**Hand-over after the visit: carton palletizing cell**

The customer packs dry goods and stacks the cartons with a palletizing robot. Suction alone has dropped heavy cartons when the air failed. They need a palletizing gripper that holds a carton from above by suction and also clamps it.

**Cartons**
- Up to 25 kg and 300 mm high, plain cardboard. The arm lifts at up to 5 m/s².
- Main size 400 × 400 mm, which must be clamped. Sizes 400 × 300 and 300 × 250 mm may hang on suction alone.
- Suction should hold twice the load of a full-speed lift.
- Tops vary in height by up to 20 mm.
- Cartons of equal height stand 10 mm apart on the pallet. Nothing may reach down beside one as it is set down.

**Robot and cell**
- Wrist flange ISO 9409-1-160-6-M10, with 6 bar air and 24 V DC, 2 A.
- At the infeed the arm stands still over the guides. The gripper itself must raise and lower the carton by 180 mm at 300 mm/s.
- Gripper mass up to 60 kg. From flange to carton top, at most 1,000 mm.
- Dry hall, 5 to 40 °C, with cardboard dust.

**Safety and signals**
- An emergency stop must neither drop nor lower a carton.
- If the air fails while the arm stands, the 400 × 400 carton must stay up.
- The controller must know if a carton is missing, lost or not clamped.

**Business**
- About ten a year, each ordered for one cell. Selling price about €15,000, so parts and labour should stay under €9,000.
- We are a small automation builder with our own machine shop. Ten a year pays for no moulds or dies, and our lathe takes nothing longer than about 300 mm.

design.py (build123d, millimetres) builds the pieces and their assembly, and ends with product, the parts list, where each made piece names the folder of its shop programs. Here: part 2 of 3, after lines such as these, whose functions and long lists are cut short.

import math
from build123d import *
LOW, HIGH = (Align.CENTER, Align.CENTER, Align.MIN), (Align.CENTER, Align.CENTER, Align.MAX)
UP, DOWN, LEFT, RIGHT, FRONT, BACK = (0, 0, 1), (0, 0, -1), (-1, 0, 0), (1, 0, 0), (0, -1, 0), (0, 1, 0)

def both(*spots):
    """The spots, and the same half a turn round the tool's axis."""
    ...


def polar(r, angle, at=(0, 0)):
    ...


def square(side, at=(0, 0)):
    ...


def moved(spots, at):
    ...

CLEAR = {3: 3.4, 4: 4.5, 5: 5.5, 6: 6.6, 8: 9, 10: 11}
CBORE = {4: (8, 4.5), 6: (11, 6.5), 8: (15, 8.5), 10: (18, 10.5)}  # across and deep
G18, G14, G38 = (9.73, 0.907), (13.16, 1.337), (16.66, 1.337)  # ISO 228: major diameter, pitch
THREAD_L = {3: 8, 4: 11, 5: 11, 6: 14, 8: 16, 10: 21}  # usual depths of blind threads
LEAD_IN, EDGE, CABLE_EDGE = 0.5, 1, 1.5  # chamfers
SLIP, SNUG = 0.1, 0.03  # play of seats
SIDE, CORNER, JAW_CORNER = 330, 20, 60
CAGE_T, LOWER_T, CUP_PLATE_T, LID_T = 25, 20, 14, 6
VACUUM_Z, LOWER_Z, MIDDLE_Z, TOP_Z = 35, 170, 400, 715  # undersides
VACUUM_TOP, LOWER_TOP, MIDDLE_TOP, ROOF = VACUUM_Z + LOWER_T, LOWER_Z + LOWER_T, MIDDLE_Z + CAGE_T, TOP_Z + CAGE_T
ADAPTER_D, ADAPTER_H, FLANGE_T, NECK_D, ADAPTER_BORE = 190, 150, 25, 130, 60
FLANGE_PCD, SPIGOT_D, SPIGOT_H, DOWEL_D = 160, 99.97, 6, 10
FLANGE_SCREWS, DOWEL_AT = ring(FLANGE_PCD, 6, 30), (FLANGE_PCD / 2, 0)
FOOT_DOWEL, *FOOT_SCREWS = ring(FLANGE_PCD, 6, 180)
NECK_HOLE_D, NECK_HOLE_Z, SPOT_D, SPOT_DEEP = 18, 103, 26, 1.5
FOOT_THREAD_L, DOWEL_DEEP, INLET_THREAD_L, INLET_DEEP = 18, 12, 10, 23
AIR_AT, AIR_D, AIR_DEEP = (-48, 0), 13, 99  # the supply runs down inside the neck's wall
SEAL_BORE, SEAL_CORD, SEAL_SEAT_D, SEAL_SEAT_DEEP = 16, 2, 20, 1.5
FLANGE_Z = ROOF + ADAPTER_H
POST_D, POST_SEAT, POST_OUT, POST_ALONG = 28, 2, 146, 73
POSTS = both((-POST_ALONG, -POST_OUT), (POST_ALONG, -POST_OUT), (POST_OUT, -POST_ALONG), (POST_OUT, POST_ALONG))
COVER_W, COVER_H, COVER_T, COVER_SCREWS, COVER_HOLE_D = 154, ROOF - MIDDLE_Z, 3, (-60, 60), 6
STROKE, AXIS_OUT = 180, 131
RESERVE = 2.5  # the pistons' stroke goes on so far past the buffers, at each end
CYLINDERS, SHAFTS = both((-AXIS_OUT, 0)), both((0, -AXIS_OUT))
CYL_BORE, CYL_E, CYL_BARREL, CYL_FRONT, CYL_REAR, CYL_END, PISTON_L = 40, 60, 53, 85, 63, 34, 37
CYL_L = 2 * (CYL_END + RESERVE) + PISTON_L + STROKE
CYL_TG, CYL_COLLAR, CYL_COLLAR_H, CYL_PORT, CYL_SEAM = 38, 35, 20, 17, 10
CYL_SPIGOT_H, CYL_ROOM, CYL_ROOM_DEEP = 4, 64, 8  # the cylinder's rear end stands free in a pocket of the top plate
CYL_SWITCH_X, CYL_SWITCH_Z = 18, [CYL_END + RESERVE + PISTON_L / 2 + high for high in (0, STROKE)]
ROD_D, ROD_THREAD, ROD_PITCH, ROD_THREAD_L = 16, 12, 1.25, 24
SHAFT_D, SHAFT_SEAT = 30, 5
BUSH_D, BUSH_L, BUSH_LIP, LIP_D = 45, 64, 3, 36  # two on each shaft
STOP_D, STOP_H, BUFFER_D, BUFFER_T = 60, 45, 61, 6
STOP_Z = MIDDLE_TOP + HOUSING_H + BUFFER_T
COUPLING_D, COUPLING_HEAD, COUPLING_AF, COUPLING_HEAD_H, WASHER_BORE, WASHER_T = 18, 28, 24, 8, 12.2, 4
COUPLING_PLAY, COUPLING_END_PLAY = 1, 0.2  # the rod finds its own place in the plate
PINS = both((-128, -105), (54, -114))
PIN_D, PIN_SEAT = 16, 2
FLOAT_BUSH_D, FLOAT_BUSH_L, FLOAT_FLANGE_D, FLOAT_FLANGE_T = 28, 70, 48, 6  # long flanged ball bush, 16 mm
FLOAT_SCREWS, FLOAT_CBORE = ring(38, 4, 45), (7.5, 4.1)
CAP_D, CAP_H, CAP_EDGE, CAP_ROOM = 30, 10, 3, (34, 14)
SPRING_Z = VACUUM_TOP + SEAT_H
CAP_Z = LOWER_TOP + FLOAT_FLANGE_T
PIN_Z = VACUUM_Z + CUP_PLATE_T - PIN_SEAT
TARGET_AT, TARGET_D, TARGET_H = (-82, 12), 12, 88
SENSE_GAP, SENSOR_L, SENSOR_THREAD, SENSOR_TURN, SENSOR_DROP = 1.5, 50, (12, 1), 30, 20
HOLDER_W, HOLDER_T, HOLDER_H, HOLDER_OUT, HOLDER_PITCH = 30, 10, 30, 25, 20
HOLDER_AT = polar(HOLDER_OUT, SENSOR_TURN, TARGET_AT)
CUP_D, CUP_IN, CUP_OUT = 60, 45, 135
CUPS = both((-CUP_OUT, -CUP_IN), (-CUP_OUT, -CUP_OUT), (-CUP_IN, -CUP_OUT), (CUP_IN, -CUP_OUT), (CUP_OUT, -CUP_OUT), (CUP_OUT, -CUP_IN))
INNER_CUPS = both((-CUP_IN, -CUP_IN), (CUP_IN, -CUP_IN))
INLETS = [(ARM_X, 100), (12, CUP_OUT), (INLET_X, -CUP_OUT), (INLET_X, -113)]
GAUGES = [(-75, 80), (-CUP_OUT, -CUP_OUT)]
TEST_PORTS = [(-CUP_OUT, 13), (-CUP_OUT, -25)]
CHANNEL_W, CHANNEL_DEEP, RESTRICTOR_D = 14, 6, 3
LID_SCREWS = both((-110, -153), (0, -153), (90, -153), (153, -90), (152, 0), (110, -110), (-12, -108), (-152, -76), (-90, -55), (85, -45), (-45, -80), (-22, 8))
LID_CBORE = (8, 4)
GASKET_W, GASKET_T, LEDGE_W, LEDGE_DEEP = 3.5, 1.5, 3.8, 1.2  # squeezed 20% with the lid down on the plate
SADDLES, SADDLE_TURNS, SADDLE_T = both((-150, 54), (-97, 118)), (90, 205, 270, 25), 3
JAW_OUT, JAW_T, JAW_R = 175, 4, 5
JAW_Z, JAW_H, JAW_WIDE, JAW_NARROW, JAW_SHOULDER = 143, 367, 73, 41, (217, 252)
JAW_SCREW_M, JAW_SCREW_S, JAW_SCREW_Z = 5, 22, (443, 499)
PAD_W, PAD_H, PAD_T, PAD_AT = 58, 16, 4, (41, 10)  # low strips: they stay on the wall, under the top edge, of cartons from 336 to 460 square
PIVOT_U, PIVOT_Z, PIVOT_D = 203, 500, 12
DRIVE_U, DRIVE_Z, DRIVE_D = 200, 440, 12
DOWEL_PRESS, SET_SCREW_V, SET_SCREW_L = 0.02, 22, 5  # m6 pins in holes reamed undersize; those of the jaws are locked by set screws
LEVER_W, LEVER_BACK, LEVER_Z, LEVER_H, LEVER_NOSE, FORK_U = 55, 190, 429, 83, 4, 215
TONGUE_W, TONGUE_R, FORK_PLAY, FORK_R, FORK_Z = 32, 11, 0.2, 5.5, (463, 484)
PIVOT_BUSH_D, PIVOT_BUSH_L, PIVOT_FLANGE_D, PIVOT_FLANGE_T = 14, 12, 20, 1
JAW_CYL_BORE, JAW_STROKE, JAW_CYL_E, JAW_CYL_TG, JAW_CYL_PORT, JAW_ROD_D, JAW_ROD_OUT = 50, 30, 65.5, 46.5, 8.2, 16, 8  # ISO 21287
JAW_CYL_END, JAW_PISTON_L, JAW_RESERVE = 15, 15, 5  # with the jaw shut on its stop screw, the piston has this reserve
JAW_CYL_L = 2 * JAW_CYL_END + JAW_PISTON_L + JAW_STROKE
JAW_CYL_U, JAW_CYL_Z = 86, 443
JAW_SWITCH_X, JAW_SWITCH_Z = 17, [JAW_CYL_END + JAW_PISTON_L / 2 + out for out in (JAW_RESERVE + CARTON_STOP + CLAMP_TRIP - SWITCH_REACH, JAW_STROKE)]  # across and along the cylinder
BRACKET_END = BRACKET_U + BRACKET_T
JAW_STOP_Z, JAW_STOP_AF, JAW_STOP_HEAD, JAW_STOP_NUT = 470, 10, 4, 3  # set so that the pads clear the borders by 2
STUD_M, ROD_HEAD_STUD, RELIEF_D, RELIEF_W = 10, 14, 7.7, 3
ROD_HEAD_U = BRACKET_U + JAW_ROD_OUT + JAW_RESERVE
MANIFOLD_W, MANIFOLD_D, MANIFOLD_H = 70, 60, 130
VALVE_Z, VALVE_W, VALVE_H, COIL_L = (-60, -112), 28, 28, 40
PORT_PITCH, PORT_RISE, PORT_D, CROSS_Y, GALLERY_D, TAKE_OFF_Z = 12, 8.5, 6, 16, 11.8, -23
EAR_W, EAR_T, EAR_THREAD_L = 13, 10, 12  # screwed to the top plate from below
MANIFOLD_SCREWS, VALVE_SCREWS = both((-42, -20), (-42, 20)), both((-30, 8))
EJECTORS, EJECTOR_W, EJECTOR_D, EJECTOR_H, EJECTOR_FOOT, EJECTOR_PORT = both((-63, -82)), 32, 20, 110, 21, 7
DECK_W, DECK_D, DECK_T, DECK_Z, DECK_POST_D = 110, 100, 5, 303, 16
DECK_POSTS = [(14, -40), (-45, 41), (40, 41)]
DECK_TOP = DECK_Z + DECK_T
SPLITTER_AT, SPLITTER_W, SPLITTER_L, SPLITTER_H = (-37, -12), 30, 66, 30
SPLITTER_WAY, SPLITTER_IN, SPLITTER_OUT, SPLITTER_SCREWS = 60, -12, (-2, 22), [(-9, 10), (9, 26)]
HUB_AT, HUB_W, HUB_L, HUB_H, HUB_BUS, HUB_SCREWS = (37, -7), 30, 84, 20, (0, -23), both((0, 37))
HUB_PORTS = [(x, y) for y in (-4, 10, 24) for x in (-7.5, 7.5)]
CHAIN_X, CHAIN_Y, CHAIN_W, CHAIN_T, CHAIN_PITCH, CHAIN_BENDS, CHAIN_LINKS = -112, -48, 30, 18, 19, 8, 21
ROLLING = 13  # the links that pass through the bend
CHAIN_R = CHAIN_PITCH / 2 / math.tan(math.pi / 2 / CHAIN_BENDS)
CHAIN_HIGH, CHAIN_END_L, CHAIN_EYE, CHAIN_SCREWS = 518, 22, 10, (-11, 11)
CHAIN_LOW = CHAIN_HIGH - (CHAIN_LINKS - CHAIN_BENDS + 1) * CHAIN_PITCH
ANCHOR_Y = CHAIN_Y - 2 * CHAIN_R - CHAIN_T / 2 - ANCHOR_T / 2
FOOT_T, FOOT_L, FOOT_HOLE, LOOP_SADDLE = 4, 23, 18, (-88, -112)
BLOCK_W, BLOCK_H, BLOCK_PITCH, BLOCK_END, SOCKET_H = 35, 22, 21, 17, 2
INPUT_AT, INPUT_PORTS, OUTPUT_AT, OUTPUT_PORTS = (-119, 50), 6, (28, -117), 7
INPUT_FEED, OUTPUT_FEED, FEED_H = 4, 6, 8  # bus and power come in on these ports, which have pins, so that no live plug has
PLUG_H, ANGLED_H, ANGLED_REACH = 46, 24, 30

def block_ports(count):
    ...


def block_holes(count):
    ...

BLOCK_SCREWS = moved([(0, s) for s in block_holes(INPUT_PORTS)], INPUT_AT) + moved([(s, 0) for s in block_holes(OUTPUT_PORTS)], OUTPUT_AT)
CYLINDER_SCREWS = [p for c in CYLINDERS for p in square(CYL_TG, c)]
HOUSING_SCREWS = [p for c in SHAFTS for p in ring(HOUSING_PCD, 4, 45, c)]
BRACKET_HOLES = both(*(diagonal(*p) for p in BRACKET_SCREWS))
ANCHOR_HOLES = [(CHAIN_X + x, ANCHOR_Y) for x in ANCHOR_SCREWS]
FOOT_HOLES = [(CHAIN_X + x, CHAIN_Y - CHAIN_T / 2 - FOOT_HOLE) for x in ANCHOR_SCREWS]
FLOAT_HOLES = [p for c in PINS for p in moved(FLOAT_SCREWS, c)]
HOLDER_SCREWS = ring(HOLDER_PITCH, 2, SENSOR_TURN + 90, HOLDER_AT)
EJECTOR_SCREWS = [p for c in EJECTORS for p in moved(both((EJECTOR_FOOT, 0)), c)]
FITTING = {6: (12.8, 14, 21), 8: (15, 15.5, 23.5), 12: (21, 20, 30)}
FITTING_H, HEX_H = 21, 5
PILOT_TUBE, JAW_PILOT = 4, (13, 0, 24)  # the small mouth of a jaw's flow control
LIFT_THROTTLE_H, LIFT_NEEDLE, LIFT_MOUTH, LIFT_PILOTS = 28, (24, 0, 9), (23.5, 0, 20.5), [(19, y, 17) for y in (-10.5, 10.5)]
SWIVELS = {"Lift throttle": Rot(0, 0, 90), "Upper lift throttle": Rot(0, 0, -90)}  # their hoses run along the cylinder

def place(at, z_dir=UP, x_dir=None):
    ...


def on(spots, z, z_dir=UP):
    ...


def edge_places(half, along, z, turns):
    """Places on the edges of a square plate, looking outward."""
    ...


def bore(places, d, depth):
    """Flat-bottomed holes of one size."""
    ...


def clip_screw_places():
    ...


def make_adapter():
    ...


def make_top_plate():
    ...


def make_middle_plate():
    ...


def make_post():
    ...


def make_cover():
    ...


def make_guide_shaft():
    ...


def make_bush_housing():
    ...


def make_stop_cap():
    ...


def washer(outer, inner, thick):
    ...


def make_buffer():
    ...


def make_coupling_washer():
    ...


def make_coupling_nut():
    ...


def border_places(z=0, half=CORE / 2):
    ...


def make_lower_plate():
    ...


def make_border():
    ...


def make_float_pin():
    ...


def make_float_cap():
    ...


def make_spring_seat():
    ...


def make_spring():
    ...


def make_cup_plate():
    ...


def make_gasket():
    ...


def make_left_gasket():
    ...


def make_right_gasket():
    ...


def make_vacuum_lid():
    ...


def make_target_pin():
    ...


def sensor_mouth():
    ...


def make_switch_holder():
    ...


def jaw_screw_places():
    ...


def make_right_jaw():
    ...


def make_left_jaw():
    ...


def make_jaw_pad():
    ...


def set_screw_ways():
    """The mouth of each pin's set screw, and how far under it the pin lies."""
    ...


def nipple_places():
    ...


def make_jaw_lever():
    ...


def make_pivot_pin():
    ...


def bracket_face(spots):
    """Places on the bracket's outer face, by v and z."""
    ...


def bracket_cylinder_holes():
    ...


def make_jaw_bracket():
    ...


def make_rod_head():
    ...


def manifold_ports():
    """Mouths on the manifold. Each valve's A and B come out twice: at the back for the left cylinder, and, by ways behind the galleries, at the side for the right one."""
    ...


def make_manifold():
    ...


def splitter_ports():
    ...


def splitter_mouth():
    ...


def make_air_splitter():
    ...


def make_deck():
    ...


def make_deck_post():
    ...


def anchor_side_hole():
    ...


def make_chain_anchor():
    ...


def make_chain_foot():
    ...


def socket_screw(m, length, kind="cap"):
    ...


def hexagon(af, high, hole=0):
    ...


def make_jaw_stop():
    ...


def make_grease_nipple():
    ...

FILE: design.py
def dowel(d, length):
    with BuildPart() as pin:
        Cylinder(d / 2, length, align=LOW)
        chamfer(pin.edges().filter_by(GeomType.CIRCLE), 0.1 * d)
    return pin.part


def make_o_ring():
    with BuildPart() as seal:
        Torus((SEAL_BORE + SEAL_CORD) / 2, SEAL_CORD / 2)
    return seal.part


SWITCH_W, SWITCH_FOOT, SWITCH_L, SWITCH_SUNK, SWITCH_PROUD = 5, 6.4, 20, 3, 5  # on the lift the slot lies outside the barrel: a switch slides out of its cap toward the middle


def switch_section():
    """A cylinder switch seen from its end, and so its T-slot; the cylinder's face is at y = 0."""
    with BuildSketch(mode=Mode.PRIVATE) as section:
        with Locations((0, -SWITCH_SUNK)):
            Rectangle(SWITCH_W, SWITCH_SUNK + SWITCH_PROUD, align=(Align.CENTER, Align.MIN))
            Rectangle(SWITCH_FOOT, 1.8, align=(Align.CENTER, Align.MIN))
    return section.sketch


def make_lift_cylinder():
    with BuildPart() as caps:
        for z, high in ((0, CYL_FRONT), (CYL_L - CYL_REAR, CYL_REAR)):
            with BuildSketch(Plane.XY.offset(z)):
                RectangleRounded(CYL_E, CYL_E, 3)
                with Locations((CYL_SWITCH_X, CYL_E / 2)):
                    add(switch_section(), mode=Mode.SUBTRACT)
            extrude(amount=high)
        with BuildSketch(Plane.XY.offset(CYL_SEAM)):  # seam of the front cap's foot, which runs out at the port's face
            with Locations((0, -3)):
                Rectangle(CYL_E, CYL_E)
            RectangleRounded(CYL_E - 2, CYL_E - 2, 2, mode=Mode.SUBTRACT)
        extrude(amount=1, mode=Mode.SUBTRACT)
        add(bore(on(square(CYL_TG), CYL_L), 6, CYL_L))  # cap screws, through the barrel's corners
        add(bore(on([(0, 0)], CYL_L, DOWN), CYL_COLLAR, CYL_SPIGOT_H))
        Cylinder(CYL_COLLAR / 2, CYL_COLLAR_H, align=HIGH)
        chamfer(caps.edges().sort_by(Axis.Z)[0], 1)
        add(bore(on([(0, 0)], CYL_END), ROD_D + 0.1, CYL_END + CYL_COLLAR_H), mode=Mode.SUBTRACT)
        add(bore(on([(0, 0)], CYL_L - CYL_END), CYL_BORE, CYL_L - 2 * CYL_END), mode=Mode.SUBTRACT)
        add(bore(on(square(CYL_TG), 0, DOWN) + on(square(CYL_TG), CYL_L), 6, 16), mode=Mode.SUBTRACT)
        for z, inward in ((CYL_PORT, 1), (CYL_L - CYL_PORT, -1)):
            add(bore([place((0, CYL_E / 2, z), BACK)], G14[0], 17) + bore(on([(0, 15)], z, (0, 0, -inward)), 6, CYL_END), mode=Mode.SUBTRACT)
            add(bore([place((-CYL_E / 2, 10, z + 8 * inward), LEFT)], 5, 2), mode=Mode.SUBTRACT)  # cushion screw, set from outside the cage
    return caps.part


def make_cylinder_barrel():
    with BuildPart() as barrel:
        with BuildSketch(Plane.XY.offset(CYL_FRONT)):
            RectangleRounded(CYL_BARREL, CYL_BARREL, 7)
            with PolarLocations(CYL_BARREL / 2, 4):
                with Locations((0, -9), (0, 9)):
                    Rectangle(6, 5, mode=Mode.SUBTRACT)
            Circle(CYL_BORE / 2, mode=Mode.SUBTRACT)
            with Locations(*square(CYL_TG)):
                Circle(3, mode=Mode.SUBTRACT)
        extrude(amount=CYL_L - CYL_FRONT - CYL_REAR)
    return barrel.part


def make_lift_rod():
    out = MIDDLE_TOP - LOWER_TOP
    with BuildPart() as rod:
        with Locations((0, 0, CYL_END + RESERVE)):
            Cylinder(CYL_BORE / 2 - 0.05, PISTON_L, align=LOW)
            Cylinder(ROD_D / 2, CYL_END + RESERVE + out, align=HIGH)
        with Locations((0, 0, -out)):
            Cylinder(ROD_THREAD / 2, ROD_THREAD_L, align=HIGH)
            with Locations((13, 0, 0), (-13, 0, 0)):
                Box(13, ROD_D, 8, align=LOW, mode=Mode.SUBTRACT)  # spanner flats
        chamfer(rod.edges().sort_by(Axis.Z)[0], 0.8)
    return rod.part


def make_jaw_cylinder():
    with BuildPart() as body:
        with BuildSketch():
            RectangleRounded(JAW_CYL_E, JAW_CYL_E, 9)
            with Locations((-JAW_SWITCH_X, JAW_CYL_E / 2), (JAW_SWITCH_X, JAW_CYL_E / 2)):
                add(switch_section(), mode=Mode.SUBTRACT)
        extrude(amount=JAW_CYL_L)
        add(bore(on([(0, 0)], JAW_CYL_L - JAW_CYL_END), JAW_CYL_BORE, JAW_PISTON_L + JAW_STROKE) + bore(on([(0, 0)], JAW_CYL_L), JAW_ROD_D + 0.1, JAW_CYL_END), mode=Mode.SUBTRACT)
        add(bore(on(square(JAW_CYL_TG), 0, DOWN) + on(square(JAW_CYL_TG), JAW_CYL_L), 8, THREAD_L[8]), mode=Mode.SUBTRACT)
        for z, way in ((JAW_CYL_PORT, DOWN), (JAW_CYL_L - JAW_CYL_PORT, UP)):
            add(bore([place((0, JAW_CYL_E / 2, z), BACK)], G18[0], 12) + bore(on([(0, 22)], z, way), 4, 10), mode=Mode.SUBTRACT)
    return body.part


def make_jaw_rod():
    piston, end = JAW_CYL_END + JAW_RESERVE, ROD_HEAD_U - JAW_CYL_U
    with BuildPart() as rod:
        with Locations((0, 0, piston)):
            Cylinder(JAW_CYL_BORE / 2 - 0.05, JAW_PISTON_L, align=LOW)
            Cylinder(JAW_ROD_D / 2, end - piston, align=LOW)
        add(bore(on([(0, 0)], end), STUD_M, ROD_HEAD_STUD + 2), mode=Mode.SUBTRACT)
    return rod.part


def make_cylinder_switch():
    with BuildPart() as switch:
        extrude(Plane.YZ * switch_section(), SWITCH_L / 2, both=True)
        Hole(1.5)
    return switch.part


def set_screw(m, length):
    with BuildPart() as screw:
        Cylinder(m / 2, length, align=HIGH)
        chamfer(screw.edges().sort_by(Axis.Z)[0], 0.12 * m)
        with BuildSketch():
            RegularPolygon(m / 4, 6, major_radius=False)
        extrude(amount=-m / 2, mode=Mode.SUBTRACT)
    return screw.part


def make_ball_bush():
    with BuildPart() as bush:
        Cylinder(BUSH_D / 2, BUSH_L, align=LOW)
        chamfer(bush.edges().filter_by(GeomType.CIRCLE), 0.8)
        add(bore([place((0, 0, BUSH_L)), place((0, 0, 0), DOWN)], 37, 1.2), mode=Mode.SUBTRACT)  # wiper seals
        Hole(SHAFT_D / 2 + 0.02)
    return bush.part


def make_float_bush():
    with BuildPart() as bush:
        Cylinder(FLOAT_FLANGE_D / 2, FLOAT_FLANGE_T, align=LOW)
        Cylinder(FLOAT_BUSH_D / 2, FLOAT_BUSH_L - FLOAT_FLANGE_T, align=HIGH)
        chamfer(bush.edges().sort_by(Axis.Z)[0], LEAD_IN)
        Hole(PIN_D / 2 + 0.02)
        screws = on(FLOAT_SCREWS, FLOAT_FLANGE_T)
        add(bore(screws, CLEAR[4], FLOAT_FLANGE_T) + bore(screws, *FLOAT_CBORE), mode=Mode.SUBTRACT)
    return bush.part


def make_pivot_bush():
    with BuildPart() as bush:
        Cylinder(PIVOT_FLANGE_D / 2, PIVOT_FLANGE_T, align=LOW)
        Cylinder(PIVOT_BUSH_D / 2 + 0.03, PIVOT_BUSH_L - PIVOT_FLANGE_T, align=HIGH)  # sold oversize for an H7 seat
        Hole(PIVOT_D / 2 + 0.03)
    return bush.part


def stud(thread, af, long, high, way):
    """A hexagon on a pipe thread, with a way through it."""
    with BuildPart(mode=Mode.PRIVATE) as part:
        with BuildSketch():
            RegularPolygon(af / 2, 6, major_radius=False)
        extrude(amount=high)
        Cylinder(thread[0] / 2, long, align=HIGH)
        chamfer(part.edges().sort_by(Axis.Z)[0], 0.5)
        if way:
            Hole(way / 2)
    return part.part


STUD = {G18: (14, 6), G14: (17, 7), G38: (21, 7)}  # across flats, thread length


def make_cup_stem():
    with BuildPart() as stem:
        add(stud(G14, *STUD[G14], 4, 0))
        Cylinder(6, 10, align=LOW)
        Hole(RESTRICTOR_D / 2)
        add(bore(on([(0, 0)], -7, DOWN), 7, 9), mode=Mode.SUBTRACT)
    return stem.part


def make_cup():
    r = CUP_D / 2
    outside = [(6, -4), (13, -4), (13, -8), (r - 1, -13), (r - 1, -18), (19, -24), (r, -32), (r, -VACUUM_Z)]
    inside = [(r - 2, -VACUUM_Z), (15, -24), (r - 4, -15.5), (11, -10), (6, -10)]
    with BuildPart() as cup:
        with BuildSketch(Plane.XZ) as section:
            Polygon(*reversed(outside + inside), align=None)
            fillet([v for v in section.vertices() if abs(v.X - r + 1) < 0.1 or abs(v.Y + 24) < 0.1], 2.5)
        revolve(axis=Axis.Z)
    return cup.part


def straight_fitting(tube):
    with BuildPart() as fitting:
        add(stud(G18, *STUD[G18], HEX_H, 0))
        Cylinder(tube / 2 + 2.9, FITTING_H - 2.5, align=LOW)
        Cylinder(tube / 2 + 2, FITTING_H, align=LOW)
        Hole(tube / 2 - 1.25)
    return fitting.part


def elbow(thread, tube, needle=False):
    d, high, reach = FITTING[tube]
    with BuildPart() as body:
        with Locations((0, 0, HEX_H)):
            Cylinder(d / 2, high + d / 2 - HEX_H, align=LOW)
        fillet(body.edges().sort_by(Axis.Z)[-1], 1 if needle else d / 4)
        with Locations(place((0, 0, high), RIGHT)):
            Cylinder(d / 2 - 1.2, reach - 2.5, align=LOW)
            Cylinder(tube / 2 + 1.5, reach, align=LOW)
        if needle:
            with Locations((0, 0, high)):
                Cylinder(3, d / 2 + 5, align=LOW)
            with Locations(JAW_PILOT):
                Cylinder(PILOT_TUBE, JAW_PILOT[2] - high, align=HIGH)
                Cylinder(1, JAW_PILOT[2] - high, align=HIGH, mode=Mode.SUBTRACT)
        add(stud(thread, *STUD[thread], HEX_H, tube - 2))
        mouth = [place((reach, 0, high), RIGHT)]
        add(bore(mouth, min(tube, 8) - 2.5, reach) + bore(on([(0, 0)], high + 2), tube - 2, high), mode=Mode.SUBTRACT)
    return body.part


def lift_throttle(swivel):
    """Flow control and check valve in one: the needle points along x, and the ring with the hoses' mouths is turned from there."""
    d, _, reach = FITTING[8]
    mouth, pilots = [swivel * place(LIFT_MOUTH, RIGHT)], [swivel * place(at, RIGHT) for at in LIFT_PILOTS]
    with BuildPart() as body:
        add(stud(G14, *STUD[G14], HEX_H, 0))
        Cylinder(d / 2, LIFT_THROTTLE_H, align=LOW)
        Cylinder(2.5, LIFT_THROTTLE_H + 2, align=LOW)  # bleed button
        add(bore([place(LIFT_NEEDLE, RIGHT)], 7, LIFT_NEEDLE[0]) + bore(mouth, d - 3, reach) + bore(pilots, 2 * PILOT_TUBE - 0.5, reach))
        add(bore(mouth, 5.5, reach) + bore(pilots, 2, 14) + bore(on([(0, 0)], LIFT_THROTTLE_H - 4), 6, 3 * d), mode=Mode.SUBTRACT)
    return body.part


def pipe_plug(thread):
    with BuildPart() as plug:
        Cylinder(thread[0] / 2, STUD[thread][1], align=HIGH)
        Cylinder(thread[0] / 2 + 2.2, 3, align=LOW)
        with BuildSketch(Plane.XY.offset(3)):
            RegularPolygon(2.5, 6, major_radius=False)
        extrude(amount=-5, mode=Mode.SUBTRACT)
    return plug.part


def make_silencer():
    with BuildPart() as silencer:
        add(stud(G14, *STUD[G14], 6, 0))
        add(bore(on([(0, 0)], -7, DOWN), 9, 11), mode=Mode.SUBTRACT)
    return silencer.part


def make_valve():
    with BuildPart() as valve:
        Box(MANIFOLD_W, VALVE_W, VALVE_H, align=LOW)
        chamfer(valve.edges().filter_by(Axis.X).group_by(Axis.Z)[-1], 1)
        add(bore(on(VALVE_SCREWS, VALVE_H), CLEAR[4], VALVE_H) + bore(on(VALVE_SCREWS, VALVE_H), 7.5, 5), mode=Mode.SUBTRACT)
        with BuildSketch():
            with Locations(*[(k * PORT_PITCH, -k * PORT_RISE * (abs(k) == 1)) for k in range(-2, 3)]):
                Circle(PORT_D / 2)
        extrude(amount=10, mode=Mode.SUBTRACT)
    return valve.part


def make_valve_pilot():
    with BuildPart() as pilot:
        with Locations(((MANIFOLD_W + COIL_L) / 2, 0, 2)):
            Box(COIL_L, VALVE_W - 2, VALVE_H - 2, align=LOW)
        fillet(pilot.edges().filter_by(Axis.X), 2)
        socket = [place((MANIFOLD_W / 2 + COIL_L, 0, VALVE_H / 2), RIGHT)]  # M8
        add(bore(socket, 8, 7), mode=Mode.SUBTRACT)
        add(bore(socket, 5.5, 7))
    return pilot.part


def pressure_switch(high):
    with BuildPart() as switch:
        add(stud(G18, *STUD[G18], HEX_H, 3))
        with Locations((0, 0, HEX_H)):
            Cylinder(10, high - HEX_H, align=LOW)
        chamfer(switch.edges().sort_by(Axis.Z)[-1], 1.5)
    return switch.part


SUPPLY_SWITCH_H, GAUGE_H, GAUGE_PLUG_Z, GAUGE_REACH = 36, 20, 28, 28


def make_vacuum_switch_head():
    with BuildPart() as head:
        with Locations((0, 0, GAUGE_H)):
            Cylinder(5, GAUGE_PLUG_Z - GAUGE_H, align=LOW)
        with Locations(place((-6, 0, GAUGE_PLUG_Z), RIGHT)):
            Cylinder(6, GAUGE_REACH - 4, align=LOW)
            Cone(5.5, 3.5, GAUGE_REACH + 6, align=LOW)
    return head.part


def make_contact_switch():
    with BuildPart() as switch:
        Cylinder(6, SENSOR_L, align=LOW)
        chamfer(switch.edges().filter_by(GeomType.CIRCLE), 0.6)
    return switch.part


def make_ejector():
    with BuildPart() as ejector:
        with BuildSketch():
            RectangleRounded(EJECTOR_W, EJECTOR_D, 3)
        extrude(amount=EJECTOR_H)
        with BuildSketch():
            SlotCenterToCenter(2 * EJECTOR_FOOT, 10)
        extrude(amount=FOOT_T)
        add(bore(on(both((EJECTOR_FOOT, 0)), FOOT_T), CLEAR[4], FOOT_T), mode=Mode.SUBTRACT)
        add(bore(on([(-EJECTOR_PORT, 0)], EJECTOR_H), G18[0], 8), mode=Mode.SUBTRACT)
        add(bore(on(both((EJECTOR_PORT, 0)), 0, DOWN), 5.5, 16), mode=Mode.SUBTRACT)  # push-in vacuum ports
        with Locations(*[(0, EJECTOR_D / 2, z) for z in range(30, 60, 6)]):
            Box(18, 4, 2.5, mode=Mode.SUBTRACT)  # silencer's slots
    return ejector.part


def feed_port():
    """An M12 receptacle with an outside thread, round its pins."""
    with BuildPart(mode=Mode.PRIVATE) as port:
        Cylinder(6, FEED_H, align=LOW)
        Hole(4.2)
    return port.part


def fieldbus_block(count, feed):
    with BuildPart() as block:
        with BuildSketch():
            RectangleRounded(2 * (block_ports(count)[-1] + BLOCK_END), BLOCK_W, 3)
        extrude(amount=BLOCK_H)
        chamfer(block.edges().group_by(Axis.Z)[-1], 1)
        sockets = on([(x, 0) for x in block_ports(count)], BLOCK_H + SOCKET_H)
        add(bore(sockets, 15, SOCKET_H))
        add(sockets.pop(feed) * feed_port())
        add(bore(sockets, 12, 9) + bore(on([(x, 0) for x in block_holes(count)], BLOCK_H), CLEAR[4], BLOCK_H), mode=Mode.SUBTRACT)
    return block.part


def make_deck_block():
    with BuildPart() as block:
        with BuildSketch():
            RectangleRounded(HUB_W, HUB_L, 3)
        extrude(amount=HUB_H)
        chamfer(block.edges().group_by(Axis.Z)[-1], 1)
        add(Pos(*HUB_BUS, HUB_H) * feed_port())
        add(bore(on(HUB_PORTS, HUB_H), 8, 7) + bore(on(HUB_SCREWS, HUB_H), CLEAR[4], HUB_H), mode=Mode.SUBTRACT)
        add(bore(on(HUB_PORTS, HUB_H), 5.5, 7))  # contact carriers
    return block.part


def plug_nut(outside=True):
    with BuildPart() as nut:
        Cylinder(7.3, 9, align=LOW)
        chamfer(nut.edges().filter_by(GeomType.CIRCLE), 0.5)
        Cylinder(6, FEED_H, align=HIGH if outside else LOW, mode=Mode.ADD if outside else Mode.SUBTRACT)
    return nut.part


def make_straight_plug():
    with BuildPart() as plug:
        with BuildSketch(Plane.XZ):
            Polygon((0, 9), (7.5, 9), (7.5, 22), (6.8, 24), (6.8, PLUG_H - 4), (4, PLUG_H), (0, PLUG_H), align=None)
        revolve(axis=Axis.Z)
    return plug.part


def make_angled_plug():
    with BuildPart() as plug:
        with Locations((0, 0, 9)):
            Cylinder(7, ANGLED_H - 2, align=LOW)
        fillet(plug.edges().sort_by(Axis.Z)[-1], 3)
        with Locations(place((0, 0, ANGLED_H), RIGHT)):
            Cone(6, 4.5, ANGLED_REACH, align=LOW)
    return plug.part


def make_tie_saddle():
    with BuildPart() as saddle:
        with Locations((0, -5, 0)):
            Box(12, 24, SADDLE_T, align=LOW)
        with Locations((0, -11, 0)):
            Box(12, 12, 8, align=LOW)
        with Locations((0, -11, 4)):
            Box(5.5, 12, 2, align=LOW, mode=Mode.SUBTRACT)
        add(bore(on([(0, 0)], SADDLE_T), CLEAR[4], SADDLE_T), mode=Mode.SUBTRACT)
    return saddle.part


CLIP_W, CLIP_T, CLIP_LINER, CLIP_BEND, CLIP_LEGS = 12, 0.8, 1.5, 1.5, 1.8
CLIPS = {12: (13.5, 5.9, 289), 7: (12, 4.3, 278)}  # by what they hold: from there to the screw, the liner's straight and its arc


def clip_axis(d):
    return d / 2 + CLIP_LINER + CLIP_T


def clip_band(d):
    screw, high, upper = CLIPS[d][0], clip_axis(d), CLIP_LEGS - CLIP_T / 2
    loop, bend, end = high - CLIP_T / 2, CLIP_BEND + CLIP_T / 2, screw + CLIP_W / 2
    fall = math.degrees(math.asin((high - upper - bend) / (loop + bend)))
    knee = polar(loop + bend, fall)[0]
    with BuildPart() as band:
        with BuildLine(Plane.XZ) as path:
            Line((end, CLIP_T / 2), (0, CLIP_T / 2))
            CenterArc((0, high), loop, -90, -270 - fall)
            CenterArc((knee, upper + bend), bend, 180 - fall, 90 + fall)
            Line((knee, upper), (end, upper))
        with BuildSketch(Plane((end, 0, CLIP_T / 2), BACK, LEFT)):
            Rectangle(CLIP_W, CLIP_T)
        sweep(path=path.line)
        with Locations((screw, 0)):
            Hole(2.65)
        fillet(band.edges().filter_by(Axis.Z).group_by(Axis.X)[-1], 0.4 * CLIP_W)
    return band.part


def clip_liner(d):
    _, straight, arc = CLIPS[d]
    with BuildPart() as liner:
        with BuildSketch(Plane.YZ) as channel:
            with Locations((0, CLIP_LINER / 2)):
                Rectangle(CLIP_W + 2.4, 2 * CLIP_T + CLIP_LINER)
            with Locations((0, CLIP_T / 2)):
                Rectangle(CLIP_W + SLIP, CLIP_T + SLIP, mode=Mode.SUBTRACT)
            with Locations((0, -0.5)):
                Rectangle(CLIP_W - 4, 1.2, mode=Mode.SUBTRACT)
        extrude(amount=straight)
        revolve(channel.sketch, Axis((0, 0, clip_axis(d)), BACK), arc)
        split(bisect_by=Plane.XY)
    return liner.part


BUNDLE_D, CHEEK_T, CHAIN_PIN_D, LINK_STOPS = 13.5, 2, 6, (-3, 31)


def chain_cheeks(z, toward, outer):
    """Both cheeks round the chain's joint at z, with their webs: the outer ones have the eyes, the inner ones the pins."""
    x = CHAIN_W / 2 - (0 if outer else CHEEK_T)
    with BuildPart(mode=Mode.PRIVATE) as cheeks:
        with BuildSketch(Plane.YZ.offset(x - 0.05)):
            with Locations((0, z)):
                Circle(CHAIN_T / 2)
                with Locations((0, toward * 7)):
                    Rectangle(CHAIN_T, 8)
        extrude(amount=0.1 - CHEEK_T)
        with BuildSketch(Plane.YZ.offset(CHAIN_W / 2 - 0.05)):
            with Locations((0, z + toward * 8)):
                Rectangle(CHAIN_T, 6)
            with Locations((0, z)):
                Circle(CHAIN_T / 2 + 0.2, mode=Mode.SUBTRACT)
        extrude(amount=0.1 - 2 * CHEEK_T)
        with BuildSketch(Plane.YZ.offset(CHAIN_W / 2)):
            with Locations((0, z + toward * CHAIN_PITCH)):
                Circle(CHAIN_T / 2 + 0.2)
        extrude(amount=-CHAIN_W / 2, mode=Mode.SUBTRACT)
        for side, angle in zip((-1, 1), LINK_STOPS):  # lugs that keep the chain straight one way and over its least radius the other
            gap = CHAIN_T / 2 * math.tan(math.radians(abs(angle) / 2))
            with Locations((CHAIN_W / 2 - 2 * CHEEK_T - 1.6, side * (CHAIN_T - CHEEK_T) / 2, z + toward * (11 + gap) / 2)):
                Box(3, CHEEK_T, 11 - gap)
        pin = bore([place((CHAIN_W / 2 - 0.05, 0, z), RIGHT)], CHAIN_PIN_D + 0.1 * outer, CHEEK_T)
        add(pin, mode=Mode.SUBTRACT if outer else Mode.ADD)
        mirror(about=Plane.YZ)
    return cheeks.part


def make_chain_link():
    with BuildPart() as link:
        with Locations(*[(0, side * (CHAIN_T - CHEEK_T) / 2, CHAIN_PITCH / 2) for side in (-1, 1)]):
            Box(CHAIN_W - CHEEK_T, CHEEK_T, 7)
        add([chain_cheeks(0, 1, True), chain_cheeks(CHAIN_PITCH, -1, False)])
    return link.part


def make_chain_straight():
    with BuildPart() as straight:
        with Locations(*[(0, 0, n * CHAIN_PITCH) for n in range(CHAIN_LINKS - ROLLING)]):
            add(make_chain_link())
        pins = [place((side * (CHAIN_W / 2 - 0.5), 0, n * CHAIN_PITCH), (side, 0, 0)) for n in range(1, CHAIN_LINKS - ROLLING) for side in (-1, 1)]
        add(bore(pins, CHAIN_PIN_D + 1, CHEEK_T))
    return straight.part


def chain_end(outer):
    with BuildPart() as end:
        Box(CHAIN_W, CHAIN_T, CHAIN_END_L, align=HIGH)
        add(chain_cheeks(CHAIN_EYE, -1, outer))
        Hole(BUNDLE_D / 2)
        screws = [place((x, CHAIN_T / 2, -CHAIN_END_L / 2), BACK) for x in CHAIN_SCREWS]
        add(bore(screws, CLEAR[4], CHAIN_T) + bore(screws, 7.2, 6), mode=Mode.SUBTRACT)
    return end.part


# ---------------------------------------------------------------- where everything sits

def point(spot, x=0, y=0, z=0):
    return [round(v, 3) for v in (spot * Pos(x, y, z)).position]


def way(spot, direction=UP):
    return [round(v, 5) for v in (spot * Pos(*direction)).position - spot.position]


def aimed(spot, toward):
    """A swivel fitting on that port, turned so that its tube leaves toward a point."""
    axis, line = Vector(way(spot)), Vector(toward) - spot.position
    return Plane(spot.position, line - axis * line.dot(axis), axis).location


WRIST = Rot(0, 0, 90)  # the robot holds the gripper with its front toward +x
HALF_TURNS = [Rot(0, 0, 0), Rot(0, 0, 180)]
HOLDER = Pos(*HOLDER_AT, LOWER_Z) * Rot(0, 0, SENSOR_TURN)
SENSOR = HOLDER * place((TARGET_D / 2 + SENSE_GAP - HOLDER_OUT, 0, -SENSOR_DROP), RIGHT)
LIFT_PLACES = [turn * Pos(*CYLINDERS[0], MIDDLE_TOP) for turn in HALF_TURNS]  # left, right
LIFT_PORTS = [place((0, CYL_E / 2, z), BACK, UP) for z in (CYL_PORT, CYL_L - CYL_PORT)]
JAW_SIDES = [Rot(0, 0, -45), Rot(0, 0, 135)]  # right, left
PIVOTS = [side * Pos(PIVOT_U, 0, PIVOT_Z) for side in JAW_SIDES]
JAW_PLACES = [turn * Pos(JAW_OUT, -JAW_OUT, JAW_Z) for turn in HALF_TURNS]
JAW_CYL_PLACES = [side * place((JAW_CYL_U, 0, JAW_CYL_Z), RIGHT, BACK) for side in JAW_SIDES]  # ports and switches on top
JAW_PORTS = [place((0, JAW_CYL_E / 2, z), BACK, toward) for z, toward in ((JAW_CYL_PORT, UP), (JAW_CYL_L - JAW_CYL_PORT, DOWN))]
JAW_STOPS = [pivot * bracket_face([(0, JAW_STOP_Z)])[0] for pivot in PIVOTS]
MANIFOLD = Pos(*AIR_AT, TOP_Z)
PORTS = {face: [MANIFOLD * p for p in mouths] for face, mouths in manifold_ports().items()}
VALVES = [MANIFOLD * place((0, -MANIFOLD_D / 2, z), FRONT) for z in VALVE_Z]
SPLITTER = Pos(*SPLITTER_AT, DECK_TOP)
EJECTOR_PLACES = [turn * Pos(*EJECTORS[0], LOWER_TOP) for turn in HALF_TURNS]
EJECTOR_INLETS = [ejector * Pos(-EJECTOR_PORT, 0, EJECTOR_H) for ejector in EJECTOR_PLACES]
GAUGE_PLACES = [Pos(*at, VACUUM_TOP) * Rot(0, 0, turn) for at, turn in zip(GAUGES, (-10, -5))]
SADDLE_PLACES = [Pos(*at, VACUUM_TOP) * Rot(0, 0, turn) for at, turn in zip(SADDLES, SADDLE_TURNS)] + [Pos(*LOOP_SADDLE, MIDDLE_TOP) * Rot(0, 0, 18)]
AIR_INLET = [place((SPOT_DEEP - NECK_D / 2, 0, ROOF + NECK_HOLE_Z), LEFT, BACK)]
CLIP_SEATS = [Pos(0, 0, ROOF) * mouth for mouth in clip_screw_places()]
CLIP_PLACES = {d: seat * Pos(-CLIPS[d][0], 0, 0) for d, seat in zip(CLIPS, CLIP_SEATS)}
FITTINGS_8 = [PORTS["back"][1], *PORTS["side"][:2], *PORTS["chain"], SPLITTER * splitter_ports()[0]]
FITTINGS_6 = [*PORTS["back"][2:], *PORTS["side"][2:], *EJECTOR_INLETS]
LIFT_THROTTLES = [[cylinder * place(port.position, BACK, LEFT) for cylinder in LIFT_PLACES] for port in LIFT_PORTS]  # needles to the cage's open sides
JAW_THROTTLES, JAW_CHECKS = ([cylinder * port * Rot(0, 0, 25 * hand) for cylinder, hand in zip(JAW_CYL_PLACES, (1, -1))] for port in JAW_PORTS)
ELBOWS_8 = [PORTS["back"][0] * Rot(0, 0, 120), *(Pos(*at, VACUUM_TOP) * Rot(0, 0, turn) for at, turn in zip(INLETS, (115, 172, -12, -18)))]
ELBOWS_6 = [aimed(SPLITTER * port, inlet.position) for port, inlet in zip(splitter_ports()[1:], EJECTOR_INLETS)]
SWITCH_PLACES = [*(LIFT_PLACES[0] * place((CYL_SWITCH_X, CYL_E / 2, z), BACK, toward) for z, toward in zip(CYL_SWITCH_Z, (UP, DOWN))),
                 *(cylinder * place((hand * side * JAW_SWITCH_X, JAW_CYL_E / 2, z), BACK, DOWN) for cylinder, hand in zip(JAW_CYL_PLACES, (1, -1)) for side, z in zip((1, -1), JAW_SWITCH_Z))]
CHAIN_ENDS = [Pos(CHAIN_X, CHAIN_Y - 2 * CHAIN_R, CHAIN_HIGH), Pos(CHAIN_X, CHAIN_Y, CHAIN_LOW)]
CHAIN_SEATS = [place((x, CHAIN_T / 2 - 6, -CHAIN_END_L / 2), BACK) for x in CHAIN_SCREWS]
LINKS = [CHAIN_ENDS[0] * Pos(0, 0, CHAIN_EYE) * Rot(-180 / CHAIN_BENDS, 0, 0)]  # from the fixed end, over the bend and down to the carriage
for n in range(1, CHAIN_LINKS):
    LINKS.append(LINKS[-1] * Pos(0, 0, CHAIN_PITCH) * Rot(-180 / CHAIN_BENDS * (n < CHAIN_BENDS), 0, 0))
INPUT_BLOCK, OUTPUT_BLOCK, DECK_BLOCK = Pos(*INPUT_AT, ROOF) * Rot(0, 0, 90), Pos(*OUTPUT_AT, ROOF), Pos(*HUB_AT, DECK_TOP)
INPUT_SOCKETS = [INPUT_BLOCK * Pos(x, 0, BLOCK_H + SOCKET_H) for x in block_ports(INPUT_PORTS)]
OUTPUT_SOCKETS = [OUTPUT_BLOCK * Pos(x, 0, BLOCK_H + SOCKET_H) for x in block_ports(OUTPUT_PORTS)]
STRAIGHT_PLUGS = INPUT_SOCKETS[:4]
ANGLED_PLUGS = [socket * Rot(0, 0, turn) for socket, turn in zip(INPUT_SOCKETS[5:] + OUTPUT_SOCKETS, (20, 170, -42, -42, -42, -42, -42))]
ANGLED_SOCKETS = [INPUT_SOCKETS[INPUT_FEED] * Rot(0, 0, -135), OUTPUT_SOCKETS[OUTPUT_FEED] * Rot(0, 0, 92)]

PLACES = {
    "Adapter": [Pos(0, 0, ROOF)],
    "Top plate": [Pos(0, 0, TOP_Z)],
    "Middle plate": [Pos(0, 0, MIDDLE_Z)],
    "Post": on(POSTS, MIDDLE_TOP - POST_SEAT),
    "Cover": edge_places(SIDE / 2, [0], MIDDLE_Z + COVER_H / 2, (0, 180)),
    "Flange screw": on(FLANGE_SCREWS, FLANGE_Z - FLANGE_T, DOWN),
    "Adapter screw": on(FOOT_SCREWS, TOP_Z + CBORE[10][1], DOWN),
    "Adapter dowel": on([DOWEL_AT], FLANGE_Z - DOWEL_DEEP) + on([FOOT_DOWEL], ROOF + DOWEL_DEEP, DOWN),
    "Hose clip": [CLIP_PLACES[12]],
    "Hose clip liner": [CLIP_PLACES[12]],
    "Cable clip": [CLIP_PLACES[7]],
    "Cable clip liner": [CLIP_PLACES[7]],
    "Clip washer": [seat * Pos(0, 0, CLIP_LEGS) for seat in CLIP_SEATS],
    "Clip screw": [seat * Pos(0, 0, CLIP_LEGS + 1) for seat in CLIP_SEATS],
    "Air seal": on([AIR_AT], ROOF - SEAL_SEAT_DEEP / 2) + on([AIR_AT], TOP_Z - SEAL_SEAT_DEEP / 2),
    "Post screw": on(POSTS, MIDDLE_Z + CBORE[10][1], DOWN) + on(POSTS, ROOF - CBORE[10][1]),

    "Cover screw": [p for z in (MIDDLE_Z, TOP_Z) for p in edge_places(SIDE / 2 + COVER_T, COVER_SCREWS, z + CAGE_T / 2, (0, 180))],
    "Lift cylinder": LIFT_PLACES,
    "Lift cylinder barrel": LIFT_PLACES,
    "Lift rod": LIFT_PLACES,
    "Cylinder screw": on(CYLINDER_SCREWS, MIDDLE_Z + CBORE[6][1], DOWN),
    "Ball bush": on(SHAFTS, MIDDLE_Z + BUSH_LIP) + on(SHAFTS, MIDDLE_Z + BUSH_LIP + BUSH_L),
    "Bush housing": [turn * Pos(*SHAFTS[0], MIDDLE_TOP) for turn in HALF_TURNS],
    "Housing screw": on(HOUSING_SCREWS + ANCHOR_HOLES, MIDDLE_Z + CBORE[4][1], DOWN),
    "Guide shaft": on(SHAFTS, LOWER_TOP - SHAFT_SEAT),
    "Buffer": on(SHAFTS, STOP_Z - BUFFER_T) + on(SHAFTS, STOP_Z + STOP_H + STROKE),
    "Stop cap": on(SHAFTS, STOP_Z),
    "Shaft screw": on(SHAFTS, LOWER_Z, DOWN),
    "Stop screw": on(SHAFTS, STOP_Z + STOP_H),
    "Lower plate": [Pos(0, 0, LOWER_Z)],
    "Coupling washer": on(CYLINDERS, LOWER_TOP - WASHER_T),
    "Coupling nut": on(CYLINDERS, LOWER_Z - COUPLING_END_PLAY),
    "Border": [turn * Pos(0, 0, z) for z in (LOWER_Z, VACUUM_Z) for turn in HALF_TURNS],
    "Border screw": border_places(LOWER_Z, SIDE / 2) + border_places(VACUUM_Z, SIDE / 2),
    "Float bush": on(PINS, LOWER_TOP),
    "Float bush screw": on(FLOAT_HOLES, CAP_Z - FLOAT_CBORE[1]),
    "Float pin": on(PINS, PIN_Z),
    "Float cap": on(PINS, CAP_Z),
    "Cap screw": on(PINS, CAP_Z + CAP_H),
    "Pin screw": on(PINS, VACUUM_Z, DOWN),
    "Spring seat": on(PINS, VACUUM_TOP),
    "Spring": on(PINS, SPRING_Z),
    "Cup plate": [Pos(0, 0, VACUUM_Z)],
    **{name: [Pos(0, 0, VACUUM_Z + CUP_PLATE_T - (LEDGE_DEEP + GASKET_T) / 2)] for name in ("Gasket", "Left gasket", "Right gasket")},
    "Vacuum lid": [Pos(0, 0, VACUUM_TOP - LID_T)],
    "Lid screw": on(LID_SCREWS, VACUUM_Z + LID_CBORE[1], DOWN),
    "Test plug": on(TEST_PORTS, VACUUM_TOP),
    "Cup stem": [place((x, y, VACUUM_Z), DOWN) for x, y in CUPS],
    "Suction cup": on(CUPS, VACUUM_Z),
    "Inner cup stem": on(INNER_CUPS, VACUUM_Z, DOWN),
    "Inner suction cup": on(INNER_CUPS, VACUUM_Z),
    "Target pin": on([TARGET_AT], VACUUM_TOP),
    "Target screw": on([TARGET_AT], VACUUM_Z + CBORE[6][1], DOWN),
    "Switch holder": [HOLDER],
    "Holder screw": on(HOLDER_SCREWS, LOWER_TOP - CBORE[4][1]),
    "Contact switch": [SENSOR],
    "Switch nut": [HOLDER * sensor_mouth()],
    "Jaw bracket": PIVOTS,
    "Bracket screw": on(BRACKET_HOLES, MIDDLE_Z, DOWN),
    "Jaw stop": [stop * Pos(0, 0, LEVER_BACK - BRACKET_END - JAW_STOP_HEAD) for stop in JAW_STOPS],
    "Jaw stop nut": JAW_STOPS,
    "Jaw cylinder": JAW_CYL_PLACES,
    "Jaw rod": JAW_CYL_PLACES,
    "Jaw cylinder screw": [pivot * p * Pos(0, 0, -CBORE[8][1]) for pivot in PIVOTS for p in bracket_cylinder_holes()],
    "Rod head": [side * place((ROD_HEAD_U, 0, JAW_CYL_Z), RIGHT) for side in JAW_SIDES],
    "Pivot bush": [pivot * place((0, way * TONGUE_W / 2, 0), (0, way, 0)) for pivot in PIVOTS for way in (-1, 1)],
    "Jaw lever": PIVOTS,
    "Pivot pin": [pivot * place((0, -LEVER_W / 2, 0), BACK) for pivot in PIVOTS],
    "Drive pin": [side * place((DRIVE_U, -LEVER_W / 2, DRIVE_Z), BACK) for side in JAW_SIDES],
    "Pin set screw": [pivot * mouth * Pos(0, 0, SET_SCREW_L - wall) for pivot in PIVOTS for mouth, wall in set_screw_ways()],
    "Grease nipple": [pivot * mouth for pivot in PIVOTS for mouth in nipple_places()],
    "Right jaw": JAW_PLACES[:1],
    "Left jaw": JAW_PLACES[1:],
    "Jaw pad": [jaw * p for jaw in JAW_PLACES for p in (place((-PAD_AT[0], JAW_T, PAD_AT[1]), BACK), place((-JAW_T, *PAD_AT), LEFT, BACK))],
    "Jaw screw": [jaw * p for jaw in JAW_PLACES for p in jaw_screw_places()],
    "Manifold": [MANIFOLD],
    "Manifold screw": on(moved(MANIFOLD_SCREWS, AIR_AT), TOP_Z - EAR_T, DOWN),
    "Lift valve": VALVES[:1],
    "Lift valve pilot": VALVES[:1],
    "Jaw valve": VALVES[1:],
    "Jaw valve pilot": VALVES[1:],
    "Valve screw": [valve * p for valve in VALVES for p in on(VALVE_SCREWS, VALVE_H - 5)],
    "Silencer": PORTS["bottom"][::2],
    "Gallery plug": PORTS["bottom"][1:2],
    "Supply switch": PORTS["switch"],
    "Fitting 8": FITTINGS_8,
    "Fitting 6": FITTINGS_6,
    "Air inlet": AIR_INLET,
    "Elbow 8": ELBOWS_8,
    "Elbow 6": ELBOWS_6,
    "Lift throttle": LIFT_THROTTLES[0],
    "Upper lift throttle": LIFT_THROTTLES[1],
    "Jaw throttle": JAW_THROTTLES,
    "Jaw holding valve": JAW_CHECKS,
    "Ejector": EJECTOR_PLACES,
    "Ejector screw": on(EJECTOR_SCREWS + FOOT_HOLES, LOWER_TOP + FOOT_T),
    "Vacuum switch": GAUGE_PLACES,
    "Vacuum switch head": GAUGE_PLACES,
    "Tie saddle": SADDLE_PLACES,
    "Saddle screw": [saddle * Pos(0, 0, SADDLE_T) for saddle in SADDLE_PLACES],
    "Deck post": on(DECK_POSTS, LOWER_TOP),
    "Deck": [Pos(0, 0, DECK_Z)],
    "Deck post screw": on(DECK_POSTS, LOWER_Z + CBORE[6][1], DOWN),
    "Deck screw": on(DECK_POSTS, DECK_TOP),
    "Air splitter": [SPLITTER],
    "Splitter screw": on(moved(SPLITTER_SCREWS, SPLITTER_AT), DECK_Z, DOWN),
    "Splitter plug": [SPLITTER * splitter_mouth()],
    "Chain anchor": [Pos(CHAIN_X, ANCHOR_Y, MIDDLE_TOP)],
    "Anchor side screw": [Pos(CHAIN_X, ANCHOR_Y, MIDDLE_TOP) * anchor_side_hole()],
    "Chain foot": [Pos(CHAIN_X, CHAIN_Y - CHAIN_T / 2, LOWER_TOP)],
    "Fixed chain end": CHAIN_ENDS[:1],
    "Moving chain end": CHAIN_ENDS[1:],
    "Energy chain link": LINKS[:ROLLING],
    "Energy chain straight": [LINKS[ROLLING]],
    "Anchor screw": [CHAIN_ENDS[0] * seat for seat in CHAIN_SEATS],
    "Foot screw": [CHAIN_ENDS[1] * seat for seat in CHAIN_SEATS],
    "Input block": [INPUT_BLOCK],
    "Output block": [OUTPUT_BLOCK],
    "Deck block": [DECK_BLOCK],
    "Block screw": on(BLOCK_SCREWS, ROOF + BLOCK_H),
    "Deck block screw": on(moved(HUB_SCREWS, HUB_AT), DECK_TOP + HUB_H),
    "Straight plug nut": STRAIGHT_PLUGS,
    "Straight plug": STRAIGHT_PLUGS,
    "Angled plug nut": ANGLED_PLUGS,
    "Angled plug": ANGLED_PLUGS,
    "Angled socket nut": ANGLED_SOCKETS,
    "Angled socket": ANGLED_SOCKETS,
    "Cylinder switch": SWITCH_PLACES,
    "Switch screw": [switch * Pos(0, 0, SWITCH_PROUD) for switch in SWITCH_PLACES],
}


def placed(name, piece):
    return [WRIST * spot * piece for spot in PLACES[name]]


if __name__ == "__main__":
    assembly = Compound(children=[
        *placed("Adapter", make_adapter()),  # Adapter
        *placed("Top plate", make_top_plate()),  # Top plate
        *placed("Middle plate", make_middle_plate()),  # Middle plate
        *placed("Post", make_post()),  # Post
        *placed("Cover", make_cover()),  # Cover
        *placed("Flange screw", socket_screw(10, 40)),  # Flange screw
        *placed("Adapter screw", socket_screw(10, 30)),  # Adapter screw
        *placed("Adapter dowel", dowel(DOWEL_D, 20)),  # Adapter dowel
        *placed("Hose clip", clip_band(12)),  # Hose clip
        *placed("Hose clip liner", clip_liner(12)),  # Hose clip liner
        *placed("Cable clip", clip_band(7)),  # Cable clip
        *placed("Cable clip liner", clip_liner(7)),  # Cable clip liner
        *placed("Clip washer", washer(10, 5.3, 1)),  # Clip washer
        *placed("Clip screw", socket_screw(5, 12, "button")),  # Clip screw
        *placed("Air seal", make_o_ring()),  # Air seal
        *placed("Post screw", socket_screw(10, 30)),  # Post screw
        *placed("Cover screw", socket_screw(5, 12, "button")),  # Cover screw
        *placed("Lift cylinder", make_lift_cylinder()),  # Lift cylinder
        *placed("Lift cylinder barrel", make_cylinder_barrel()),  # Lift cylinder barrel
        *placed("Lift rod", make_lift_rod()),  # Lift rod
        *placed("Cylinder screw", socket_screw(6, 30)),  # Cylinder screw
        *placed("Ball bush", make_ball_bush()),  # Ball bush
        *placed("Bush housing", make_bush_housing()),  # Bush housing
        *placed("Housing screw", socket_screw(4, 30)),  # Housing screw
        *placed("Guide shaft", make_guide_shaft()),  # Guide shaft
        *placed("Buffer", make_buffer()),  # Buffer
        *placed("Stop cap", make_stop_cap()),  # Stop cap
        *placed("Shaft screw", socket_screw(10, 30)),  # Shaft screw
        *placed("Stop screw", socket_screw(10, 25, "sunk")),  # Stop screw
        *placed("Lower plate", make_lower_plate()),  # Lower plate
        *placed("Coupling washer", make_coupling_washer()),  # Coupling washer
        *placed("Coupling nut", make_coupling_nut()),  # Coupling nut
        *placed("Border", make_border()),  # Border
        *placed("Border screw", socket_screw(3, 10, "sunk")),  # Border screw
        *placed("Float bush", make_float_bush()),  # Float bush
        *placed("Float bush screw", socket_screw(4, 10)),  # Float bush screw
        *placed("Float pin", make_float_pin()),  # Float pin
        *placed("Float cap", make_float_cap()),  # Float cap
        *placed("Cap screw", socket_screw(8, 20, "sunk")),  # Cap screw
        *placed("Pin screw", socket_screw(8, 25, "sunk")),  # Pin screw
        *placed("Spring seat", make_spring_seat()),  # Spring seat
        *placed("Spring", make_spring()),  # Spring
        *placed("Cup plate", make_cup_plate()),  # Cup plate
        *placed("Gasket", make_gasket()),  # Gasket
        *placed("Left gasket", make_left_gasket()),  # Left gasket
        *placed("Right gasket", make_right_gasket()),  # Right gasket
        *placed("Vacuum lid", make_vacuum_lid()),  # Vacuum lid
        *placed("Lid screw", socket_screw(4, 16)),  # Lid screw
        *placed("Test plug", stud(G18, *STUD[G18], 8, 0)),  # Test plug
        *placed("Cup stem", make_cup_stem()),  # Cup stem
        *placed("Suction cup", make_cup()),  # Suction cup
        *placed("Inner cup stem", make_cup_stem()),  # Inner cup stem
        *placed("Inner suction cup", make_cup()),  # Inner suction cup
        *placed("Target pin", make_target_pin()),  # Target pin
        *placed("Target screw", socket_screw(6, 25)),  # Target screw
        *placed("Switch holder", make_switch_holder()),  # Switch holder
        *placed("Holder screw", socket_screw(4, 25)),  # Holder screw
        *placed("Contact switch", make_contact_switch()),  # Contact switch
        *placed("Switch nut", hexagon(17, 4, SENSOR_THREAD[0])),  # Switch nut
        *placed("Jaw bracket", make_jaw_bracket()),  # Jaw bracket
        *placed("Bracket screw", socket_screw(8, 25)),  # Bracket screw
        *placed("Jaw stop", make_jaw_stop()),  # Jaw stop
        *placed("Jaw stop nut", hexagon(JAW_STOP_AF, JAW_STOP_NUT, 6)),  # Jaw stop nut
        *placed("Jaw cylinder", make_jaw_cylinder()),  # Jaw cylinder
        *placed("Jaw rod", make_jaw_rod()),  # Jaw rod
        *placed("Jaw cylinder screw", socket_screw(8, 25)),  # Jaw cylinder screw
        *placed("Rod head", make_rod_head()),  # Rod head
        *placed("Pivot bush", make_pivot_bush()),  # Pivot bush
        *placed("Jaw lever", make_jaw_lever()),  # Jaw lever
        *placed("Pivot pin", make_pivot_pin()),  # Pivot pin
        *placed("Drive pin", dowel(DRIVE_D, LEVER_W)),  # Drive pin
        *placed("Pin set screw", set_screw(4, SET_SCREW_L)),  # Pin set screw
        *placed("Grease nipple", make_grease_nipple()),  # Grease nipple
        *placed("Right jaw", make_right_jaw()),  # Right jaw
        *placed("Left jaw", make_left_jaw()),  # Left jaw
        *placed("Jaw pad", make_jaw_pad()),  # Jaw pad
        *placed("Jaw screw", socket_screw(JAW_SCREW_M, 12, "sunk")),  # Jaw screw
        *placed("Manifold", make_manifold()),  # Manifold
        *placed("Manifold screw", socket_screw(6, 20)),  # Manifold screw
        *placed("Lift valve", make_valve()),  # Lift valve
        *placed("Lift valve pilot", make_valve_pilot()),  # Lift valve pilot
        *placed("Jaw valve", make_valve()),  # Jaw valve
        *placed("Jaw valve pilot", make_valve_pilot()),  # Jaw valve pilot
        *placed("Valve screw", socket_screw(4, 30)),  # Valve screw
        *placed("Silencer", make_silencer()),  # Silencer
        *placed("Gallery plug", pipe_plug(G14)),  # Gallery plug
        *placed("Supply switch", pressure_switch(SUPPLY_SWITCH_H)),  # Supply switch
        *placed("Fitting 8", straight_fitting(8)),  # Fitting 8
        *placed("Fitting 6", straight_fitting(6)),  # Fitting 6
        *placed("Air inlet", elbow(G38, 12)),  # Air inlet
        *placed("Elbow 8", elbow(G18, 8)),  # Elbow 8
        *placed("Elbow 6", elbow(G18, 6)),  # Elbow 6
        *placed("Lift throttle", lift_throttle(SWIVELS["Lift throttle"])),  # Lift throttle
        *placed("Upper lift throttle", lift_throttle(SWIVELS["Upper lift throttle"])),  # Upper lift throttle
        *placed("Jaw throttle", elbow(G18, 6, needle=True)),  # Jaw throttle
        *placed("Jaw holding valve", elbow(G18, 6, needle=True)),  # Jaw holding valve
        *placed("Ejector", make_ejector()),  # Ejector
        *placed("Ejector screw", socket_screw(4, 12)),  # Ejector screw
        *placed("Vacuum switch", pressure_switch(GAUGE_H)),  # Vacuum switch
        *placed("Vacuum switch head", make_vacuum_switch_head()),  # Vacuum switch head
        *placed("Tie saddle", make_tie_saddle()),  # Tie saddle
        *placed("Saddle screw", socket_screw(4, 8, "button")),  # Saddle screw
        *placed("Deck post", make_deck_post()),  # Deck post
        *placed("Deck", make_deck()),  # Deck
        *placed("Deck post screw", socket_screw(6, 25)),  # Deck post screw
        *placed("Deck screw", socket_screw(6, 16)),  # Deck screw
        *placed("Air splitter", make_air_splitter()),  # Air splitter
        *placed("Splitter screw", socket_screw(4, 12)),  # Splitter screw
        *placed("Splitter plug", pipe_plug(G18)),  # Splitter plug
        *placed("Chain anchor", make_chain_anchor()),  # Chain anchor
        *placed("Anchor side screw", socket_screw(4, 8)),  # Anchor side screw
        *placed("Chain foot", make_chain_foot()),  # Chain foot
        *placed("Fixed chain end", chain_end(False)),  # Fixed chain end
        *placed("Moving chain end", chain_end(True)),  # Moving chain end
        *placed("Energy chain link", make_chain_link()),  # Energy chain link
        *placed("Energy chain straight", make_chain_straight()),  # Energy chain straight
        *placed("Anchor screw", socket_screw(4, 20)),  # Anchor screw
        *placed("Foot screw", socket_screw(4, 16)),  # Foot screw
        *placed("Input block", fieldbus_block(INPUT_PORTS, INPUT_FEED)),  # Input block
        *placed("Output block", fieldbus_block(OUTPUT_PORTS, OUTPUT_FEED)),  # Output block
        *placed("Deck block", make_deck_block()),  # Deck block
        *placed("Block screw", socket_screw(4, 30)),  # Block screw
        *placed("Deck block screw", socket_screw(4, 25)),  # Deck block screw
        *placed("Straight plug nut", plug_nut()),  # Straight plug nut
        *placed("Straight plug", make_straight_plug()),  # Straight plug
        *placed("Angled plug nut", plug_nut()),  # Angled plug nut
        *placed("Angled plug", make_angled_plug()),  # Angled plug
        *placed("Angled socket nut", plug_nut(outside=False)),  # Angled socket nut
        *placed("Angled socket", make_angled_plug()),  # Angled socket
        *placed("Cylinder switch", make_cylinder_switch()),  # Cylinder switch
        *placed("Switch screw", set_screw(3, 8)),  # Switch screw
    ])


# ---------------------------------------------------------------- the product

def made(folder, material, finish):
    return {"folder": folder, "material": material, "finish": finish}


def unit(name, material, finish, grams, *threads):
    return {"bought": name, "material": material, "finish": finish, "grams": grams, **({"threads": list(threads)} if threads else {})}


def thread(size, mouth, long, outside=False):
    return {"male": outside, "d": size[0], "pitch": size[1], "from": point(mouth), "to": point(mouth, z=-long)}


def male(size):
    return thread(size, Pos(), STUD[size][1], True)


def sockets(count, feed):
    mouths = [Pos(x, 0, BLOCK_H + SOCKET_H) for x in block_ports(count)]
    return [thread((12, 1), mouth * Pos(0, 0, FEED_H), FEED_H, True) if k == feed else thread((12, 1), mouth, 9) for k, mouth in enumerate(mouths)]


def every(*names):
    return [f"{name}-{k + 1}" for name in names for k in range(len(PLACES[name]))]


def some(name, *numbers):
    return [f"{name}-{k}" for k in numbers]


ALU, SHEET_ALU, STEEL = "aluminium 6061-T6", "aluminium 5052-H32", "free-cutting steel 11SMnPb30"
SATIN, BLACK, BLUE_ANODISED, BLUE, ORANGE = "anodised aluminium", "#24262a anodised", "#1c5a86 anodised", "#1c5a86 paint", "#e0702a paint"
LIFT_CYLINDER = "profile air cylinder 40 x 185, ISO 15552 fixings, lengthened rod, cushioned, magnetic piston, 754 N at 6 bar"
JAW_CYLINDER = "compact air cylinder 50 x 30, ISO 21287, magnetic piston, inside thread M10, 1178 N push and 1057 N pull at 6 bar"
LIFT_VALVE = "sub-base solenoid valve 5/3, vented middle, with base gasket, 24 V DC, 2 x 1 W"
JAW_VALVE = "sub-base solenoid valve 5/2, two coils, with base gasket, 24 V DC, 2 x 1 W"
LIFT_THROTTLE = "one-way flow control G1/4 with pilot-operated check valve and bleed button, 8 mm tube, 4 mm pilot and branch"
CUP = "bellows suction cup 60 mm, 1.5 folds, nitrile, on a G1/4 stem with screen and self-closing flow valve, shuts at 30 l/min, 0.5 mm bypass"
INNER_CUP = f"bellows suction cup 60 mm, 1.5 folds, nitrile, on a G1/4 stem with screen and fixed {RESTRICTOR_D} mm restrictor"
HOSE_CLIP, CABLE_CLIP = (f"P-clip {d} mm, band 12 wide, rubber-lined steel, M5" for d in CLIPS)
CHAIN = "energy chain 30 x 18, pitch 19, least radius 34, with end brackets and strain relief"
VACUUM_SWITCH = "vacuum switch G1/8, PNP, 24 V, with angled M8 plug"

PIECES = {
    "Adapter": made("adapter", ALU, "aluminium"),
    "Top plate": made("top_plate", ALU, SATIN),
    "Middle plate": made("middle_plate", ALU, SATIN),
    "Post": made("post", ALU, BLACK),
    "Cover": made("cover", "PC", "clear"),
    "Flange screw": {"bought": "ISO4762 M10x40", "finish": "blackened steel", "hosted": True},
    "Adapter screw": {"bought": "ISO4762 M10x30"},
    "Adapter dowel": {"bought": "ISO2338 10x20"},
    "Hose clip": unit(HOSE_CLIP, "zinc steel", "zinc steel", 5.9),
    "Hose clip liner": unit(HOSE_CLIP, "rubber", "black rubber", 1.3),
    "Cable clip": unit(CABLE_CLIP, "zinc steel", "zinc steel", 4.7),
    "Cable clip liner": unit(CABLE_CLIP, "rubber", "black rubber", 0.8),
    "Clip washer": {"bought": "ISO7089 M5"},
    "Clip screw": {"bought": "ISO7380 M5x12"},
    "Air seal": {"bought": "ORING 16x2"},
    "Post screw": {"bought": "ISO4762 M10x30"},
